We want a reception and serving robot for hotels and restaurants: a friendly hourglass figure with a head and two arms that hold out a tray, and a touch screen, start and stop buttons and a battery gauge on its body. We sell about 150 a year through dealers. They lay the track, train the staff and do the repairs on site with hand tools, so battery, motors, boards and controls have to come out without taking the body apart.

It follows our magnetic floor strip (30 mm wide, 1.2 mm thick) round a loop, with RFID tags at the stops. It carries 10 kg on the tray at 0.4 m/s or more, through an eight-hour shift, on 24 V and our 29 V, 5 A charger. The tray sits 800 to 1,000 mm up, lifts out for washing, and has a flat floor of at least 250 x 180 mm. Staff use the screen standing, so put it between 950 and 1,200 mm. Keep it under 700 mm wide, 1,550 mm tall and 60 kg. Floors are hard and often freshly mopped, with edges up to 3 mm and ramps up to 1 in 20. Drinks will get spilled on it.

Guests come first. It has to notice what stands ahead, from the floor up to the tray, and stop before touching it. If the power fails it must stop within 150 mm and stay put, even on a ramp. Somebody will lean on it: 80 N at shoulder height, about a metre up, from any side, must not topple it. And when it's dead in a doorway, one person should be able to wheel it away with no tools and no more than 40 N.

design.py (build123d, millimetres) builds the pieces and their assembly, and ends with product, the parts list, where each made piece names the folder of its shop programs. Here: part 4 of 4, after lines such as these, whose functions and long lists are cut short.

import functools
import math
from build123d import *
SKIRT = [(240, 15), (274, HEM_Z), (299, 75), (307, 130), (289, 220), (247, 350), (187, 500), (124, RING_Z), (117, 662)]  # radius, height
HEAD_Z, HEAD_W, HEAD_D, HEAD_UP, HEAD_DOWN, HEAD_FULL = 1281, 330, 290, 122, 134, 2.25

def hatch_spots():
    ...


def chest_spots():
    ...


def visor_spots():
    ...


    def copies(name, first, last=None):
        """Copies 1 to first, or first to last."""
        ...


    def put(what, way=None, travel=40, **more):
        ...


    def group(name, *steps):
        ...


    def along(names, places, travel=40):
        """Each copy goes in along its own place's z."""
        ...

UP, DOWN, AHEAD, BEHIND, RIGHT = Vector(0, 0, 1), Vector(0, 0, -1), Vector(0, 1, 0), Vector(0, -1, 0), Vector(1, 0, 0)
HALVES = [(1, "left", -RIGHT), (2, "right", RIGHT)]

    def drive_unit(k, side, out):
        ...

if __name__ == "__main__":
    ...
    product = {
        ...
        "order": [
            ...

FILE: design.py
            put("Visor-1", AHEAD, 60), *along(copies("Visor screw", 4), visor_spots()),
            put("Hatch-1", AHEAD, 120), *along(copies("Hatch screw", 6), hatch_spots()),
            group("chest", put("Chest cover-1"), put("Speaker mount-1", BEHIND, 60), put("Speaker-1", BEHIND), put(copies("Speaker screw", 4), BEHIND, 50)),
            put("@chest", AHEAD, 90), *along(copies("Hatch screw", 7, 10), chest_spots()),
            # Drivers, drive units and battery go in from below with the robot on a stand, and come out so for service with every shell in place
            put(copies("Motor driver", 2), DOWN, 240), put(copies("Deck screw", 4), DOWN, 240),
            *[step for half in HALVES for step in drive_unit(*half)],
            group("battery", put("Battery plate-1"), put("Battery mat-1", UP), put("Battery-1", UP), put("Battery strap-1", UP, 130),
                  put(copies("Strap screw", 2), UP, 130), put(copies("Rear foot", 2), DOWN), put(copies("Rear foot washer", 2), DOWN, 80),
                  put(copies("Rear foot screw", 2), DOWN, 80)),
            put("@battery", DOWN, 200), put(copies("Battery screw", 4), DOWN, 80),
            put("Scarf-1", in_place="tied"), put("Tray-1", UP),
        ],
        "show": [{"move": {"roll": 600}, "seconds": 2.5}, {"light": True, "seconds": 1.5}, {"move": {"roll": 1000}, "seconds": 2}],
        "spec": {"grams": 47000, "size": [2 * SKIRT[3][0], None, HEAD_Z + HEAD_UP], "volts": 24, "watts": 57, "run_hours": 8,
                 "loads": [{"on": "Tray-1", "newtons": 100, "way": [0, 0, -1]}]},
    }
